Our storage servers need two cache SSDs each, but every drive bay is taken.
We want a plug-in adapter card that carries two M.2 SSDs in a low-profile PCIe slot.

1. Volume: 30,000 cards a year.
2. SSDs: each bay takes a key M module, PCIe or SATA, 22 mm wide, 42, 60 or 80 mm long and 0.8 mm thick. Parts underneath reach 1.35 mm. Modules enter at 25 degrees and swing flat; the free end has a half-round notch of 3.5 mm. Length may run 0.15 mm over. A technician changes modules and lengths on the bench with hand tools.
3. Slot: PCIe CEM x8, second-generation speed. The host cannot divide the lanes among several devices. Board 1.57 mm thick; 49 contacts a side at 1.0 mm; key 1.9 mm wide, centred 59.05 mm from the bracket's outer face. The card must not enter old PCI slots.
4. Chassis: CEM low profile. Board at most 68.9 mm high; parts at most 14.47 mm in front and 2.67 mm behind; bracket 79.2 x 18.42 mm, held by one 6-32 screw. The card may reach 210 mm in from the bracket's outer face.
5. Power: from the slot only, at most 25 W, and at most 2.1 A at 12 V, which may sag to 11.04 V. Each SSD peaks at 2.5 A at 3.3 V.
6. Cooling: host air at 40 °C and 1.5 m/s flows along the card toward the bracket. The card's own chips stay under 100 °C.
7. Mass: at most 90 g without SSDs.
8. Removal: power off, lid open, pulled out by the bracket with up to 50 N.
9. Maker: an electronics firm with surface-mount and test lines. Outside suppliers offer moulding, die casting, turning, milling, pressing, cold heading, extrusion, circuit boards, springs, die-cut sheet, cables and plating.

**Design reasoning**

**What the slot and the SSDs demand**

1. *Lanes.* The host cannot divide its eight lanes, so a passive card would show it only one SSD. The card needs a PCIe switch: eight lanes up, four to each bay and one to a SATA controller make 17. I choose a 24-lane PCIe 2.0 switch, 19 mm square, dissipating about 4 W.

2. *Power.* Two SSDs at their peak take 2 x 2.5 A x 3.3 V = 16.5 W. The slot's 3.3 V pins may give only 3 A, not 5 A, so the SSDs are fed from 12 V through a converter. That alone would let a shorted module draw the 5 A meant for two and burn, so each bay has an electronic fuse behind its socket, set to cut off at 3 A. At 10 milliohms a fuse loses 2.5 x 2.5 x 0.01 = 0.06 W. The whole card is estimated at 24.3 W, of which 22.2 W comes from 12 V: 22.2 / 11.04 = 2.0 A. The converters, SATA controller and other small parts belong to the board's circuit and are not sized here.

**Where two 80 mm modules can lie**

3. *Side by side.* I compared three layouts.
   - One bay on each face fails at once: a 3.2 mm socket does not fit in the 2.67 mm behind the board.
   - Two bays in line need 2 x (4.1 socket and tails + 80 module + 5.7 to the edge) = 179.6 mm. That leaves about 28 mm ahead of them and a strip 34 mm high beside them. Neither takes the switch's 38 x 39 mm heat sink.
   - Side by side at 25 mm pitch, the modules span 47 mm of the 56.15 mm above the finger area, with 3 mm between them. This wins.

4. *Length.* The modules stop 94.3 mm from the board's bracket end. Adding 80 mm of module and 5.7 mm to the edge gives 180 mm. The switch sits between bracket and sockets, 43 mm above the finger tips. The board is longer than a half-length card (167.65 mm), which this chassis allows.

5. *Board edge.* Only the finger tab, 51.3 mm long, reaches full depth; the main edge stands 12.75 mm higher. A 15 mm tab at the bracket end comes down to 4.5 mm to carry the lower bracket hole. The CEM blocking tab, 8 mm wide, keeps the card out of PCI slots. The finger edge is bevelled at 20 degrees to spread the slot's contacts.

**Holding three lengths of module**

6. *Movable standoffs.* Six fixed standoffs would foul: those at 42 and 60 mm would stand under an 80 mm module, with collars 0.6 mm above its seat. So each bay has three 4.1 mm holes and one standoff, which moves. Its M4 stud passes through the board into a thin nut behind, and a 5 mm spanner holds its hexagon.

7. *Seat height.* The seat is 1.48 mm above the board, level with the socket's. Parts of 1.35 mm underneath clear the board by 0.13 mm. Modules with thicker undersides are given up.

8. *Collar and screw.* A 2.9 mm collar stands in the 3.5 mm notch with 0.3 mm of room all round. That covers 0.15 mm of extra module length and 0.05 mm of stud play. The collar is 0.6 mm high and the module 0.8 mm thick, so the M2 screw's head clamps the module and not the collar.

**Getting 4 W out of the switch**

9. *Sink.* With an assumed 25 W/m²K, the chip's 361 mm² top alone would run hundreds of degrees over the air. The sink has three fins on each side of a hollow bridge, all along the air stream. Four cross cuts leave 32 mm of fin length. Fin sides (2,690 mm²), the bridge's outside (910) and its inside (1,110) make about 4,700 mm². The rise is 4 / (25 x 0.0047) = 34 K.

10. *Metal.* The sink is about 5.6 cm³, or 15 g in aluminium 6063. Copper would weigh 50 g and take the card from 70 to about 105 g, over the limit.

11. *Pressure.* Gluing the sink down would make rework of the switch hard. Two nylon push pins at opposite corners need no tool behind the board to go in, and their line passes through the chip's centre. Each carries a spring of 0.45 mm wire and three active coils, 6.7 mm free and 3.5 mm fitted. At 2.44 N/mm that gives 7.8 N. Together they press the 17 mm square pad at 15.6 / 288 = 54 kPa.

12. *Pad.* It is 0.5 mm of filled silicone at 3 W/mK and costs 4 x 0.0005 / (3 x 0.000288) = 2.3 K.

**The bracket and the 2.67 mm behind the board**

13. *Fixing the bracket.* Two tabs lie behind the board and take M3 screws from the front. Ordinary 2.4 mm nuts under the 0.86 mm tabs would reach 3.26 mm, past the limit, and thin 1.8 mm ones would leave only 0.01 mm. So the tabs have tapped collars, which reach 1.86 mm.

14. *Blind face.* The card has no outside connectors, so the face has no openings. The price is that the air must turn before the bracket and leave over the card's upper edge.

**How 30,000 a year are made**

- Board: FR4 in eight layers, etched, laminated, drilled, plated, routed and bevelled. Routing asks for round inside corners.
- Bracket: HC340LA steel in a progressive die, then nickel. This asks for one thickness and reliefs beside the folds.
- Heat sink: extruded, sawn, drilled and profiled, trimmed, cross-cut and anodised. This asks for one constant section.
- Pad: cut with a steel-rule die, so a plain outline.
- Standoffs: cold-headed in brass, M4 rolled, drilled, tapped and nickel plated. This asks for a short head and a thread that stops short of the shoulder.
- Springs: coiled from plated wire with closed ends.
- Bought: switch, sockets, bay fuses, push pins, nuts and screws.

**Order of assembly**

1. Solder the switch, sockets, bay fuses and circuit parts to the board.
2. Stick the pad under the sink; put the springs and pins in its lugs.
3. Set the sink on the switch and press both pins home.
4. Fit the standoffs in the 80 mm holes and tighten the nuts from behind.
5. Turn in the SSD screws.
6. Slide the bracket's tabs behind the board and drive its two screws.
7. Test both bays with both kinds of module.

**Check against the brief**

1. Volume: met; each process above suits 30,000 a year.
2. SSDs: sizes met for all three lengths, with 0.3 mm around the collar and only 0.13 mm under the module, so the board must stay free of parts there. The socket's mouth is shaped for entry at 25 degrees. A screwdriver changes modules, and 5 and 7 mm spanners move the standoffs. PCIe and SATA operation is to be tested.
3. Slot: outline met; the key is 59.05 mm from the bracket's outer face and the blocking tab is there. The contacts belong to the board's circuit layout; they and data at speed are to be tested.
4. Chassis: met by the pieces sized here; the small circuit parts must be chosen within the same heights. The board is 68.9 mm high and ends 181.9 mm from the bracket's outer face. The bracket's face is 18.42 mm wide and 79.2 mm long from its tip to the underside of the ear, which has a notch for the 6-32 screw. The sink's top is 11.7 mm in front; studs and bracket screws reach 2.43 mm behind at nominal sizes, so the tolerances of their length and of the board must together stay within the 0.24 mm left. A stock M3 x 4 screw may be 0.24 mm too long by itself, so the bracket screws are ordered 3.8 to 4.0 mm long.
5. Power: 24.3 W and 2.0 A by estimate, inside 25 W and 2.1 A but close. The converters and SATA controller are not chosen yet, so their share must be worked out from their data sheets before release. To be tested.
6. Cooling: to be tested. 40 + 34 + 2 = 76 °C leaves 24 K for air already warmed by the SSDs and for the chip's own inside. That is the switch alone; the converters and SATA controller need their own sums once chosen.
7. Mass: met by the pieces sized here, 70 g; the small circuit parts may add up to 20 g.
8. Removal: met by the sum, even at the worst place. Pulled at the ear's outer edge, 50 N x 12.3 mm on a section 18.42 x 0.86 mm gives about 270 MPa in the face just under the fold, within the range where DC01 yields. The standard fixes the ear's depth, so the bracket is of a stronger steel, HC340LA, which yields at 340 MPa or more.

Weak spots I leave open:
- Bare SSDs shed only some 3 W each in this air and then throttle; steady heavy use needs sinks on the modules, which aren't in the model. The buyer must say whether the caches will work that hard.
- The standoff's stud is hollow, so its nut torque needs a test.
- The switch's fan-out must be redrawn from its maker's ball table, and all chips' pins checked against their data sheets, before release.

design.py (build123d, millimetres) builds the pieces and their assembly, and ends with product, the parts list, where each made piece names the folder of its shop programs. Its other words: bodies: what moves as one, the first standing still; joins: how the copies of a body hold; joints: a tree, each at 0 in the pose drawn; flexible: thin and springy; stops: copies that meet at the end of a range; springs: their two ends; order: each copy with the way it comes from, and how far; show: about six seconds of the product at work; stands: false if it is held, hung or bolted down; mounted: what a wall, door or bench holds; comes_out: pulls right out; part_of: the larger machine; yearly: how many are made in a year; spec: the ratings, loads, sizes and flows of such a product; tools: tool points with their payload.

FILE: design.py
"""Dual M.2 SSD adapter card: low-profile PCIe x8, lying component side up."""
from math import radians, tan

from build123d import *


# Board, PCIe CEM x8 of low-profile height, longer than a half-length card: x from the bracket end, y from the finger tips, z from the solder side
BOARD_L, BOARD_H, BOARD_T = 180, 68.9, 1.57
BOARD_EDGE_Y, BOARD_TAB_Y, BOARD_TAB_L = 12.75, 4.5, 15
BOARD_CORNER_R = 0.5
KEY_X, KEY_W, KEY_DEPTH = 57.15, 1.9, 8.4
FINGER_X0, FINGER_X1 = KEY_X - 12.15, KEY_X + 39.15
FINGER_CHAMFER, BEVEL_ANGLE, BEVEL_DEPTH = 0.5, 20, 1.1
BLOCK_GAP, BLOCK_W = 3.65, 8  # tab that keeps the card out of PCI slots
MOUNT_X, MOUNT_YS, MOUNT_D = 7.5, (9.35, 63.25), 3.2
HEADER_AT, HEADER_PITCH, HEADER_COUNT, HEADER_D = (107.8, 15.6), 2.54, (5, 2), 1.0

# Bays, M.2 key M, for modules 2242, 2260 and 2280
BAYS_Y, BAY_PITCH, MODULE_STOP_X, MODULE_LENGTHS = 42.35, 25, 94.3, (42, 60, 80)
BAY_YS = (BAYS_Y + BAY_PITCH / 2, BAYS_Y - BAY_PITCH / 2)
FIXINGS = [(MODULE_STOP_X + length, y) for y in BAY_YS for length in MODULE_LENGTHS]
FIXING_D, FIXING_PAD_D = 4.1, 6.5
NUT_PAD_D = 9  # on the solder side
SLOT_X, SLOT_L, SLOT_W = 155, 31.5, 5
SEAT_H, ENTRY_ANGLE = 1.48, 25  # for modules with parts of 1.35 at most underneath: M.2 S1 to S3 and D1 to D4

# Socket, M.2 H3.2: x from the line of its pegs
PEG_AHEAD, PEG_L, PEG_PLAY = 1.75, 0.8, 0.1
SOCKET_X = MODULE_STOP_X + PEG_AHEAD
PEG_HOLES = ((-10, 1.1), (10, 1.6))  # y and diameter
SOCKET_W, SOCKET_H, SOCKET_BACK, SOCKET_ROOF, SOCKET_LIP = 21.9, 3.2, -5.2, -0.2, 2.3
MOUTH_W, MOUTH_H, MOUTH_RAMP = 20.15, 0.9, 0.6
SOCKET_KEY_Y, SOCKET_KEY_W = 6.125, 1.1
CONTACT_PITCH, CONTACT_W, TAIL_L, TAIL_T = 0.5, 0.2, 0.65, 0.2
CONTACT_YS = {n: (n - 38) * CONTACT_PITCH / 2 for n in range(1, 76) if not 59 <= n <= 66}
SOLDER_TAB_AT, SOLDER_TAB = (-4.5, 10.35), (2.4, 0.9)

# Electronic fuse behind each socket: y from the bay's middle, beside the lanes
FUSE_X, FUSE_Y, FUSE_W, FUSE_H = 86, 9, 2, 1

# Standoff, held by a 5 mm spanner, and its screw; the collar has room in the 3.5 notch of an M.2 module that is 0.15 too long
STANDOFF_D, STANDOFF_AF, STANDOFF_R, COLLAR_D, COLLAR_H = 5.5, 5, 0.2, 2.9, 0.6
STUD_D, STUD_PITCH, STUD_L, STUD_BLANK_D, STUD_POINT = 4, 0.7, 4, 3.55, 0.2
STANDOFF_TAP_L, STANDOFF_COUNTERSINK_D = 4, 2.2
STANDOFF_X, SSD_SCREW_Z = MODULE_STOP_X + MODULE_LENGTHS[-1], BOARD_T + SEAT_H + COLLAR_H
SSD_SCREW_D, SSD_SCREW_PITCH, SSD_SCREW_L, SSD_HEAD_D, SSD_HEAD_H = 2, 0.4, 3, 4.8, 1
NUT_AF, NUT_H = 7, 2.2

# Bracket, PCIe CEM low profile: x from its inner face, y and z as on the board
SHEET_T, BEND_R = 0.86, 0.6
BRACKET_X = KEY_X - 59.05 + SHEET_T
BRACKET_L, BRACKET_W, EAR_Y, FACE_Z0 = 79.2, 18.42, 68.08, -1.27
TIP_Y, FACE_Z1 = EAR_Y - BRACKET_L, FACE_Z0 + BRACKET_W
TONGUE_W, TONGUE_L, TONGUE_R, KICK_L, KICK_ANGLE = 10.19, 7.27, 1.9, 5.07, 5
SHOULDER, NECK_Y, KICK_Y = (BRACKET_W - TONGUE_W) / 2, TIP_Y + TONGUE_L, TIP_Y + KICK_L
TONGUE_Z0, TONGUE_Z1 = FACE_Z0 + SHOULDER, FACE_Z1 - SHOULDER
EAR_OFFSET, EAR_L = 3.17, 11.84
EAR_Z0, EAR_Z1 = FACE_Z0 + EAR_OFFSET, FACE_Z1 + EAR_OFFSET
NOTCH_OUT, NOTCH_W, NOTCH_R = 6.35, 4.42, 2.2  # for the chassis's 6-32 screw
EAR_HOLE_OUT, EAR_HOLE_Z, EAR_HOLE_D = 9, 5.5, 2
RIM_YS, RIM_L, RIM_Z = (8.5, 61), 2.4, FACE_Z1 - SHEET_T - BEND_R  # folded edge that stiffens the face
TAB_W, TAB_L, TAP_D, TAB_COLLAR_H = 7.4, 12.3, 3, 1
TAB_HOLE_X = MOUNT_X - BRACKET_X
FOOT_YS = (MOUNT_YS[0] - TAB_W / 2, MOUNT_YS[1] + TAB_W / 2)
RELIEF_W, RELIEF_PAST, RELIEF_R, EDGE_R = 1.2, 0.5, 0.45, 1.3  # reliefs beside the folds and round corners
PAN_SCREW_L, PAN_HEAD_D, PAN_HEAD_H = 4, 5.6, 2.4

# Switch chip, pad and heat sink: each from its underside
SINK_AT = (54, 43)
SWITCH = "89HPES24T6G2"
CHIP_W, CHIP_H, CHIP_BASE_H, CHIP_LID_W = 19, 2.2, 1.2, 17
PAD_W, PAD_R, PAD_T = 17, 1, 0.5
PAD_STOCK = "ceramic-filled silicone gap pad, 3 W/mK, Shore OO 40, tacky on both faces"
SINK_Z = BOARD_T + CHIP_H + PAD_T
SINK_L, SINK_W, SINK_H, BASE_T = 38, 39, 9, 2
FIN_T, FIN_FIRST, FIN_PITCH, FIN_COUNT, FIN_R = 1, 12.3, 3, 3, 0.4
BRIDGE_W, BRIDGE_WALL = 14.5, 1.4
CUT_XS, CUT_W = (11.75, 15.75), 1.5
PIN_OFFSET, PIN_HOLE_D, LUG_D, LUG_BLEND_R = 20.85, 3, 7, 5.5
LUGS = [(side * PIN_OFFSET, side * PIN_OFFSET) for side in (-1, 1)]
PINS = [(SINK_AT[0] + x, SINK_AT[1] + y) for x, y in LUGS]

# Push pin and spring
PIN_D, PIN_HEAD_D, PIN_HEAD_H = 2.8, 5, 1
BARB_D, BARB_W, BARB_L, BARB_LAND, BARB_TIP_D, SPLIT_W, SPLIT_L = 3.6, 1.8, 2.2, 0.3, 2.4, 1.2, 6.5
SPRING_D, SPRING_WIRE, SPRING_COILS, SPRING_L, SPRING_FREE = 4.3, 0.45, 3, 3.5, 6.7  # 7.8 N
SPRING_Z = SINK_Z + BASE_T
PIN_GRIP = SPRING_Z + SPRING_L

LIFT = STUD_L - BOARD_T  # the studs' ends are the lowest points
ON_FLOOR = (Align.CENTER, Align.CENTER, Align.MIN)
HANGING = (Align.CENTER, Align.CENTER, Align.MAX)


def corners(sketch, points):
    """The sketch's vertices at these points."""
    return [sketch.vertices().sort_by_distance(point)[0] for point in points]


def board_outline():
    block_x = FINGER_X0 - BLOCK_GAP - BLOCK_W
    with BuildSketch() as outline:
        with Locations((0, BOARD_EDGE_Y)):
            Rectangle(BOARD_L, BOARD_H - BOARD_EDGE_Y, align=Align.MIN)
        for x, y, width in ((0, BOARD_TAB_Y, BOARD_TAB_L), (block_x, BOARD_TAB_Y, BLOCK_W + BLOCK_GAP),
                            (FINGER_X0, 0, FINGER_X1 - FINGER_X0)):
            with Locations((x, y)):
                Rectangle(width, BOARD_EDGE_Y - y, align=Align.MIN)
        with Locations((FINGER_X0 - BLOCK_GAP / 2, 0)):
            SlotOverall(2 * BOARD_EDGE_Y, BLOCK_GAP, rotation=90, mode=Mode.SUBTRACT)
        with Locations((KEY_X, 0)):
            SlotOverall(2 * KEY_DEPTH, KEY_W, rotation=90, mode=Mode.SUBTRACT)
        chamfer(outline.vertices().group_by(Axis.Y)[0], FINGER_CHAMFER)
        fillet(corners(outline, [(x, BOARD_EDGE_Y) for x in (BOARD_TAB_L, block_x, FINGER_X1)]), BOARD_CORNER_R)
        with Locations((SLOT_X, BAYS_Y)):
            SlotOverall(SLOT_L, SLOT_W, mode=Mode.SUBTRACT)
    return outline.sketch


def make_board():
    with BuildPart() as board:
        extrude(board_outline(), BOARD_T)
        with BuildSketch(Plane.YZ):  # bevels of the finger edge
            drop = BEVEL_DEPTH * tan(radians(BEVEL_ANGLE))
            Polygon((0, 0), (BEVEL_DEPTH, 0), (0, drop), align=None)
            Polygon((0, BOARD_T), (0, BOARD_T - drop), (BEVEL_DEPTH, BOARD_T), align=None)
        extrude(amount=BOARD_L, mode=Mode.SUBTRACT)
        with Locations([(MOUNT_X, y) for y in MOUNT_YS]):
            Hole(MOUNT_D / 2)
        with Locations(FIXINGS):
            Hole(FIXING_D / 2)
        with Locations(PINS):
            Hole(PIN_HOLE_D / 2)
        with Locations(HEADER_AT), GridLocations(HEADER_PITCH, HEADER_PITCH, *HEADER_COUNT):
            Hole(HEADER_D / 2)
        for peg_y, peg_d in PEG_HOLES:
            with Locations([(SOCKET_X, y + peg_y) for y in BAY_YS]):
                Hole(peg_d / 2)
    return board.part


def bend_section(start, angle):
    """Section of a bend in the sheet, about the bend's centre."""
    with BuildSketch() as section:
        Circle(BEND_R + SHEET_T)
        Circle(BEND_R, mode=Mode.SUBTRACT)
        Polygon((0, 0), *[Vector(5, 0).rotate(Axis.Z, a) for a in (start, start + angle)], align=None, mode=Mode.INTERSECT)
    return section.sketch


def rounded(points):
    """An outline from (u, v, corner radius) points."""
    with BuildSketch() as outline:
        Polygon(*[(u, v) for u, v, _ in points], align=None)
        for u, v, radius in points:
            if radius:
                fillet(corners(outline, [(u, v)]), radius)
    return outline.sketch


# The face's free edges as (y, z, radius): from the tongue to the foot, the foot to the ear,
# the ear to the rim, and the rim to the tongue
LOWER_EDGE = [(KICK_Y, TONGUE_Z0, 0), (NECK_Y, TONGUE_Z0, EDGE_R), (NECK_Y + SHOULDER, FACE_Z0, EDGE_R),
              (FOOT_YS[0] - RELIEF_W, FACE_Z0, RELIEF_R), (FOOT_YS[0] - RELIEF_W, BEND_R + RELIEF_PAST, RELIEF_R),
              (FOOT_YS[0], BEND_R + RELIEF_PAST, RELIEF_R), (FOOT_YS[0], BEND_R, 0)]
CORNER_EDGE = [(FOOT_YS[1], BEND_R, 0), (FOOT_YS[1], EAR_Z0, RELIEF_R), (EAR_Y - BEND_R, EAR_Z0, 0)]
RISER_EDGE = [(EAR_Y - BEND_R, EAR_Z1, 0), (RIM_YS[1] + RELIEF_W + EAR_OFFSET, EAR_Z1, EDGE_R),
              (RIM_YS[1] + RELIEF_W, FACE_Z1, EDGE_R), (RIM_YS[1] + RELIEF_W, RIM_Z - RELIEF_PAST, RELIEF_R),
              (RIM_YS[1], RIM_Z - RELIEF_PAST, RELIEF_R), (RIM_YS[1], RIM_Z, 0)]
UPPER_EDGE = [(RIM_YS[0], RIM_Z, 0), (RIM_YS[0], RIM_Z - RELIEF_PAST, RELIEF_R),
              (RIM_YS[0] - RELIEF_W, RIM_Z - RELIEF_PAST, RELIEF_R), (RIM_YS[0] - RELIEF_W, FACE_Z1, RELIEF_R),
              (NECK_Y + SHOULDER, FACE_Z1, EDGE_R), (NECK_Y, TONGUE_Z1, EDGE_R), (KICK_Y, TONGUE_Z1, 0)]
# Outlines of the bent parts: foot and rim as (x, y), ear as (depth from the outer face, z), tip as (length, z)
FOOT_EDGE = [(BEND_R, FOOT_YS[0], 0), (TAB_L, FOOT_YS[0], EDGE_R), (TAB_L, FOOT_YS[0] + TAB_W, EDGE_R),
             (RIM_L, FOOT_YS[0] + TAB_W, EDGE_R), (RIM_L, FOOT_YS[1] - TAB_W, EDGE_R),
             (TAB_L, FOOT_YS[1] - TAB_W, EDGE_R), (TAB_L, FOOT_YS[1], EDGE_R), (BEND_R, FOOT_YS[1], 0)]
RIM_EDGE = [(BEND_R, RIM_YS[1], 0), (RIM_L, RIM_YS[1], RELIEF_R), (RIM_L, RIM_YS[0], RELIEF_R), (BEND_R, RIM_YS[0], 0)]
EAR_EDGE = [(BEND_R, EAR_Z0, 0), (EAR_L, EAR_Z0, EDGE_R), (EAR_L, EAR_Z1, EDGE_R),
            (NOTCH_OUT + NOTCH_W / 2, EAR_Z1, RELIEF_R), (NOTCH_OUT + NOTCH_W / 2, FACE_Z1 - NOTCH_W / 2, NOTCH_R),
            (NOTCH_OUT - NOTCH_W / 2, FACE_Z1 - NOTCH_W / 2, NOTCH_R), (NOTCH_OUT - NOTCH_W / 2, EAR_Z1, RELIEF_R),
            (BEND_R, EAR_Z1, 0)]
TIP_EDGE = [(0, TONGUE_Z1, 0), (KICK_L, TONGUE_Z1, TONGUE_R), (KICK_L, TONGUE_Z0, TONGUE_R), (0, TONGUE_Z0, 0)]


def make_bracket():
    outer = -SHEET_T - BEND_R  # centre line of the outward bends
    with BuildPart() as bracket:
        with BuildSketch(Plane.YZ):
            add(rounded(LOWER_EDGE + CORNER_EDGE + RISER_EDGE + UPPER_EDGE))
        extrude(amount=SHEET_T, dir=(-1, 0, 0))
        for (y0, y1), z, start, edge, top in ((FOOT_YS, BEND_R, 180, FOOT_EDGE, 0), (RIM_YS, RIM_Z, 90, RIM_EDGE, FACE_Z1)):
            with BuildSketch(Plane.XZ.offset(-y1)), Locations((BEND_R, z)):
                add(bend_section(start, 90))
            extrude(amount=y1 - y0)
            with BuildSketch(Plane.XY.offset(top)):
                add(rounded(edge))
            extrude(amount=SHEET_T, dir=(0, 0, -1))
        with Locations([(TAB_HOLE_X, y, -SHEET_T) for y in MOUNT_YS]):  # extruded and tapped M3
            Cylinder((TAP_D + SHEET_T) / 2, TAB_COLLAR_H, align=HANGING)
            Hole(TAP_D / 2)
        with BuildSketch(Plane.XY.offset(EAR_Z0)), Locations((outer, EAR_Y - BEND_R)):
            add(bend_section(0, 90))
        extrude(amount=EAR_Z1 - EAR_Z0)
        with BuildSketch(Plane((-SHEET_T, EAR_Y, 0), x_dir=(-1, 0, 0), z_dir=(0, 1, 0))):
            add(rounded(EAR_EDGE))
            with Locations((EAR_HOLE_OUT, EAR_HOLE_Z)):
                Circle(EAR_HOLE_D / 2, mode=Mode.SUBTRACT)
        extrude(amount=SHEET_T, dir=(0, 1, 0))
        with BuildSketch(Plane.XY.offset(TONGUE_Z0)), Locations((outer, KICK_Y)):
            add(bend_section(-KICK_ANGLE, KICK_ANGLE))
        extrude(amount=TONGUE_W)
        inward = Vector(1, 0).rotate(Axis.Z, -KICK_ANGLE)
        with BuildSketch(Plane(Vector(outer, KICK_Y) + inward * BEND_R, x_dir=inward.rotate(Axis.Z, -90), z_dir=-inward)):
            add(rounded(TIP_EDGE))
        extrude(amount=SHEET_T, dir=inward)
    return bracket.part


def sink_section(width):
    """The extruded section, on a base of this width."""
    with BuildSketch() as section:
        Rectangle(width, BASE_T, align=(Align.CENTER, Align.MIN))
        with Locations([(side * (FIN_FIRST + k * FIN_PITCH), 0) for side in (-1, 1) for k in range(FIN_COUNT)]):
            Rectangle(FIN_T, SINK_H, align=(Align.CENTER, Align.MIN))
        Rectangle(BRIDGE_W, SINK_H, align=(Align.CENTER, Align.MIN))
        with Locations((0, BASE_T)):
            Rectangle(BRIDGE_W - 2 * BRIDGE_WALL, SINK_H - BASE_T - BRIDGE_WALL, align=(Align.CENTER, Align.MIN), mode=Mode.SUBTRACT)
        fillet([v for v in section.vertices() if abs(v.X) < width / 2 - FIN_R], FIN_R)
    return section.sketch


def sink_plan():
    """The base with its two lugs."""
    with BuildSketch() as plan:
        Rectangle(SINK_L, SINK_W)
        with Locations(LUGS):
            Circle(LUG_D / 2)
        fillet([v for v in plan.vertices() if v.X * v.Y > 0 and min(abs(v.X), abs(v.Y)) < SINK_L / 2], LUG_BLEND_R)
    return plan.sketch


def make_heat_sink():
    with BuildPart() as sink:
        with BuildSketch(Plane.YZ):
            add(sink_section(SINK_W + 2 * FIN_R))
        extrude(amount=SINK_L / 2, both=True)
        Box(SINK_L, SINK_W, SINK_H, align=ON_FLOOR, mode=Mode.INTERSECT)
        extrude(sink_plan(), BASE_T)
        with Locations([(side * x, 0, BASE_T) for side in (-1, 1) for x in CUT_XS]):
            Box(CUT_W, SINK_W, SINK_H, align=ON_FLOOR, mode=Mode.SUBTRACT)
        with Locations(LUGS):
            Hole(PIN_HOLE_D / 2)
    return sink.part


def make_thermal_pad():
    with BuildPart() as pad:
        with BuildSketch():
            RectangleRounded(PAD_W, PAD_W, PAD_R)
        extrude(amount=PAD_T)
    return pad.part


def make_standoff():
    with BuildPart() as standoff:
        with BuildSketch(Plane.XZ):
            add(rounded([(0, -STUD_L, 0), (STUD_BLANK_D / 2, -STUD_L, 0), (STUD_BLANK_D / 2, 0, 0),
                         (STANDOFF_D / 2, 0, STANDOFF_R), (STANDOFF_D / 2, SEAT_H, STANDOFF_R), (COLLAR_D / 2, SEAT_H, 0),
                         (COLLAR_D / 2, SEAT_H + COLLAR_H, STANDOFF_R), (0, SEAT_H + COLLAR_H, 0)]))
        revolve(axis=Axis.Z)
        with Locations((0, 0, -STUD_L)):  # rolled M4 thread
            Cylinder(STUD_D / 2, STUD_L - STUD_PITCH, align=ON_FLOOR)
        chamfer(standoff.faces().sort_by(Axis.Z)[0].edges(), STUD_POINT + (STUD_D - STUD_BLANK_D) / 2)
        with BuildSketch():
            RegularPolygon(STANDOFF_AF / 2, 6, major_radius=False)
        extrude(amount=STUD_L, both=True, mode=Mode.INTERSECT)
        with Locations((0, 0, SEAT_H + COLLAR_H)):
            CounterSinkHole(SSD_SCREW_D / 2, STANDOFF_COUNTERSINK_D / 2, STANDOFF_TAP_L, 90)
        Hole((SSD_SCREW_D - SSD_SCREW_PITCH) / 2)
    return standoff.part


def make_spring():
    with BuildPart() as spring:
        Cylinder(SPRING_D / 2, SPRING_L, align=ON_FLOOR)
        Hole(SPRING_D / 2 - SPRING_WIRE)
    return spring.part


def make_push_pin():
    """The barb's shoulder lies at z = 0."""
    with BuildPart() as pin:
        with BuildSketch(Plane.XZ):
            add(rounded([(0, -BARB_L, 0), (BARB_TIP_D / 2, -BARB_L, 0), (BARB_D / 2, -BARB_LAND, 0), (BARB_D / 2, 0, 0),
                         (PIN_D / 2, 0, 0), (PIN_D / 2, PIN_GRIP, 0), (PIN_HEAD_D / 2, PIN_GRIP, 0),
                         (PIN_HEAD_D / 2, PIN_GRIP + PIN_HEAD_H, PIN_HEAD_H / 2), (0, PIN_GRIP + PIN_HEAD_H, 0)]))
        revolve(axis=Axis.Z)
        with Locations((0, 0, -BARB_L)):
            Box(SPLIT_W, BARB_D, SPLIT_L, align=ON_FLOOR, mode=Mode.SUBTRACT)
        with Locations([(0, side * (BARB_W + BARB_D) / 2) for side in (-1, 1)]):  # flats, so that the closed barb passes its hole
            Box(BARB_D, BARB_D, BARB_L, align=HANGING, mode=Mode.SUBTRACT)
    return pin.part


def make_switch_chip():
    with BuildPart() as chip:
        Box(CHIP_W, CHIP_W, CHIP_BASE_H, align=ON_FLOOR)
        Box(CHIP_LID_W, CHIP_LID_W, CHIP_H, align=ON_FLOOR)
    return chip.part


def make_bay_fuse():
    with BuildPart() as fuse:
        Box(FUSE_W, FUSE_W, FUSE_H, align=ON_FLOOR)
    return fuse.part

def make_socket():
    slope, stop, roof_z = tan(radians(ENTRY_ANGLE)), -PEG_AHEAD, SEAT_H + MOUTH_H
    with BuildPart() as socket:
        with BuildSketch(Plane.XZ):
            Polygon((SOCKET_BACK, 0), (SOCKET_LIP, 0), (SOCKET_LIP, SEAT_H), (SOCKET_ROOF, SEAT_H),
                    (SOCKET_ROOF, SOCKET_H), (SOCKET_BACK, SOCKET_H), align=None)
        extrude(amount=SOCKET_W / 2, both=True)
        with BuildSketch(Plane.XZ):  # the mouth lets a module in aslant
            Polygon((stop, SEAT_H - MOUTH_RAMP * slope), (stop + MOUTH_RAMP, SEAT_H), (SOCKET_ROOF, SEAT_H),
                    (SOCKET_ROOF, roof_z + (SOCKET_ROOF - stop - MOUTH_RAMP) * slope), (stop + MOUTH_RAMP, roof_z),
                    (stop, roof_z), align=None)
        extrude(amount=MOUTH_W / 2, both=True, mode=Mode.SUBTRACT)
        with Locations((stop, SOCKET_KEY_Y, 0)):  # key M
            Box(SOCKET_ROOF - stop, SOCKET_KEY_W, SOCKET_H, align=(Align.MIN, Align.CENTER, Align.MIN))
        for y, hole in PEG_HOLES:
            with Locations((0, y)):
                Cylinder((hole - PEG_PLAY) / 2, PEG_L, align=HANGING)
        with Locations([(SOLDER_TAB_AT[0], side * SOLDER_TAB_AT[1]) for side in (-1, 1)]):
            Box(*SOLDER_TAB, SEAT_H, align=ON_FLOOR)
        with Locations([(SOCKET_BACK if n % 2 else SOCKET_LIP, y) for n, y in CONTACT_YS.items()]):
            Box(2 * TAIL_L, CONTACT_W, TAIL_T, align=ON_FLOOR)
        with Locations([(SOCKET_BACK, y, SOCKET_H / 2) for n, y in CONTACT_YS.items() if n % 2]):  # backs of the upper contacts
            Box(2 * TAIL_T, CONTACT_W, SOCKET_H - 2 * TAIL_T)
    return socket.part

def cross_screw(d, length, head_d, head_h, crown):
    with BuildPart() as screw:
        Cylinder(head_d / 2, head_h, align=ON_FLOOR)
        fillet(screw.edges().sort_by(Axis.Z)[-1], crown)
        Cylinder(d / 2, length, align=HANGING)
        for plane in (Plane.XZ, Plane.YZ):
            with BuildSketch(plane), Locations((0, head_h)):
                Trapezoid(head_d * 0.55, head_h * 0.7, 55, rotation=180, align=(Align.CENTER, Align.MIN))
            extrude(amount=d / 8, both=True, mode=Mode.SUBTRACT)
    return screw.part


def make_ssd_screw():
    return cross_screw(SSD_SCREW_D, SSD_SCREW_L, SSD_HEAD_D, SSD_HEAD_H, SSD_HEAD_H / 2)


def make_bracket_screw():
    return cross_screw(TAP_D, PAN_SCREW_L, PAN_HEAD_D, PAN_HEAD_H, PAN_HEAD_H / 2)


def make_nut():
    with BuildPart() as nut:
        with BuildSketch():
            RegularPolygon(NUT_AF / 2, 6, major_radius=False)
            Circle(STUD_D / 2, mode=Mode.SUBTRACT)
        extrude(amount=NUT_H)
    return nut.part


def on_card(x, y, z):
    return Location((x, y, z + LIFT))


if __name__ == "__main__":
    socket, standoff, nut, ssd_screw = make_socket(), make_standoff(), make_nut(), make_ssd_screw()
    pin, spring, bracket_screw, fuse = make_push_pin(), make_spring(), make_bracket_screw(), make_bay_fuse()
    assembly = Compound(children=[
        on_card(0, 0, 0) * make_board(),  # Board-1
        on_card(*SINK_AT, BOARD_T) * make_switch_chip(),  # Switch chip-1
        *[on_card(SOCKET_X, y, BOARD_T) * socket for y in BAY_YS],  # Socket
        *[on_card(FUSE_X, y + FUSE_Y, BOARD_T) * fuse for y in BAY_YS],  # Bay fuse
        on_card(*SINK_AT, SINK_Z - PAD_T) * make_thermal_pad(),  # Thermal pad-1
        on_card(*SINK_AT, SINK_Z) * make_heat_sink(),  # Heat sink-1
        *[on_card(x, y, SPRING_Z) * spring for x, y in PINS],  # Spring
        *[on_card(x, y, 0) * pin for x, y in PINS],  # Push pin
        *[on_card(STANDOFF_X, y, BOARD_T) * standoff for y in BAY_YS],  # Standoff
        *[on_card(STANDOFF_X, y, -NUT_H) * nut for y in BAY_YS],  # Standoff nut
        *[on_card(STANDOFF_X, y, SSD_SCREW_Z) * ssd_screw for y in BAY_YS],  # SSD screw
        on_card(BRACKET_X, 0, 0) * make_bracket(),  # Bracket-1
        *[on_card(MOUNT_X, y, BOARD_T) * bracket_screw for y in MOUNT_YS],  # Bracket screw
    ])

UP, DOWN = [0, 0, 1], [0, 0, -1]
BAYS = list(enumerate(BAY_YS, 1))
UNDO = 360 * SSD_SCREW_L / SSD_SCREW_PITCH  # degrees until an SSD screw is free

product = {
    "name": "Dual M.2 SSD adapter card, low-profile PCIe x8",
    "yearly": 30000,
    "pieces": {
        "Board": {"folder": "board", "material": "FR4", "finish": "black mask"},
        "Bracket": {"folder": "bracket", "material": "steel HC340LA", "finish": "nickel",
                    "threads": [{"male": False, "d": TAP_D, "pitch": 0.5, "from": [TAB_HOLE_X, y, 0],
                                 "to": [TAB_HOLE_X, y, -SHEET_T - TAB_COLLAR_H]} for y in MOUNT_YS]},
        "Heat sink": {"folder": "heat_sink", "material": "aluminium 6063-T6", "finish": "black anodised"},
        "Thermal pad": {"folder": "thermal_pad", "material": "silicone", "stock": PAD_STOCK, "finish": "grey rubber"},
        "Standoff": {"folder": "standoff", "material": "brass C260", "finish": "nickel"},
        "Spring": {"folder": "spring", "material": "spring steel", "finish": "steel"},  # of pre-plated wire
        "Switch chip": {"bought": f"PCIe 2.0 switch chip {SWITCH}, 24 lanes, BGA-324 19 x 19, 4 W",
                        "finish": "black plastic", "grams": 1.5},
        "Socket": {"bought": "M.2 socket, key M, 67 contacts, 3.2 high", "finish": "#4a4e57 plastic",
                   "material": "LCP V0", "grams": 0.8},
        "Bay fuse": {"bought": "electronic fuse chip, 3.3 V, 10 milliohm, set to cut off at 3 A, QFN 2 x 2 x 1",
                     "finish": "black plastic", "grams": 0.01},
        "Push pin": {"bought": "heat sink push pin for 3 mm holes, nylon", "finish": "black plastic", "material": "PA6",
                     "grams": 0.1, "flexible": True},
        "Standoff nut": {"bought": "ISO4035 M4", "finish": "nickel"},
        "SSD screw": {"bought": "wafer head screw M2 x 3, cross recess", "finish": "nickel", "material": "steel", "grams": 0.2,
                      "threads": [{"male": True, "d": SSD_SCREW_D, "pitch": SSD_SCREW_PITCH, "from": [0, 0, 0], "to": [0, 0, -SSD_SCREW_L]}]},
        "Bracket screw": {"bought": "ISO7045 M3x4", "finish": "nickel"},  # ordered 3.8 to 4.0 long
    },
    # The standoffs count as part of the card; with their nuts undone they move to the holes at 42 or 60
    "bodies": {"card": ["Board-1"], **{f"screw {n}": [f"SSD screw-{n}"] for n, _ in BAYS}},
    "joins": [["Switch chip-1", "Board-1", "solder"], ["Thermal pad-1", "Heat sink-1", "glue"],  # the pad sticks by its own tack
              *[[f"{piece}-{n}", "Board-1", "solder"] for piece in ("Socket", "Bay fuse") for n in (1, 2)],
              *[[f"Push pin-{n}", "Board-1", "snap"] for n in (1, 2)]],
    "joints": [{"name": f"bay {n} screw", "type": "screw", "on": "card", "moves": f"screw {n}", "axis": UP,
                "at": [STANDOFF_X, y, SSD_SCREW_Z + LIFT], "pitch": SSD_SCREW_PITCH, "range": [0, UNDO], "comes_out": True}
               for n, y in BAYS],
    # The bays are empty; with a module in, the head stops on the module, just above the collar
    "stops": [{"joint": f"bay {n} screw", "at": 0, "between": [f"SSD screw-{n}", f"Standoff-{n}"]} for n, _ in BAYS],
    "springs": [{"copy": f"Spring-{n}", "from": ["card", [x, y, SPRING_Z + LIFT]], "to": ["card", [x, y, PIN_GRIP + LIFT]]}
                for n, (x, y) in enumerate(PINS, 1)],
    "order": [
        {"put": ["Board-1"]},
        {"put": ["Switch chip-1", "Socket-1", "Socket-2", "Bay fuse-1", "Bay fuse-2"], "from": UP, "travel": 10},
        {"group": "cooler", "steps": [
            {"put": ["Heat sink-1"]},
            {"put": ["Thermal pad-1"], "from": DOWN, "travel": 10},
            {"put": ["Spring-1", "Spring-2"], "from": UP, "travel": 10},
            {"put": ["Push pin-1", "Push pin-2"], "from": UP, "travel": 20}]},
        {"put": ["@cooler"], "from": UP, "travel": 20},
        {"put": ["Standoff-1", "Standoff-2"], "from": UP, "travel": 10},
        {"put": ["Standoff nut-1", "Standoff nut-2"], "from": DOWN, "travel": 10},
        {"put": ["SSD screw-1", "SSD screw-2"], "from": UP, "travel": 10},
        {"put": ["Bracket-1"], "from": [-1, 0, 0], "travel": 20},
        {"put": ["Bracket screw-1", "Bracket screw-2"], "from": UP, "travel": 20}],
    "show": [{"move": {f"bay {n} screw": angle}, "seconds": 1.5} for angle in (UNDO, 0) for n, _ in BAYS],
    "stands": False,
    "mounted": ["Bracket-1"],
    "part_of": "storage server",
    "spec": {"mates": [["Board-1", "PCIe card"], ["Bracket-1", "PCIe bracket"]],
             "swap": {"pull": [0, 1, 0], "grip": "Bracket-1", "tools": True},
             # Watts are with both SSDs at their peak of 2.5 A: 22.2 from the slot's 12 V and 2.1 from its 3.3 V.
             # Bare modules shed some 3 W each in this air and throttle to that; more needs the modules' own sinks.
             # The host's air turns before the blind bracket and leaves over the upper edge
             "air": {"in": [1, 0, 0], "watts": 24.3, "rise": 15, "inlet": 40, "m_s": 1.5},
             "volts": 12, "watts": 24.3, "grams": 70, "size": [None, BRACKET_L + SHEET_T, None]},
}
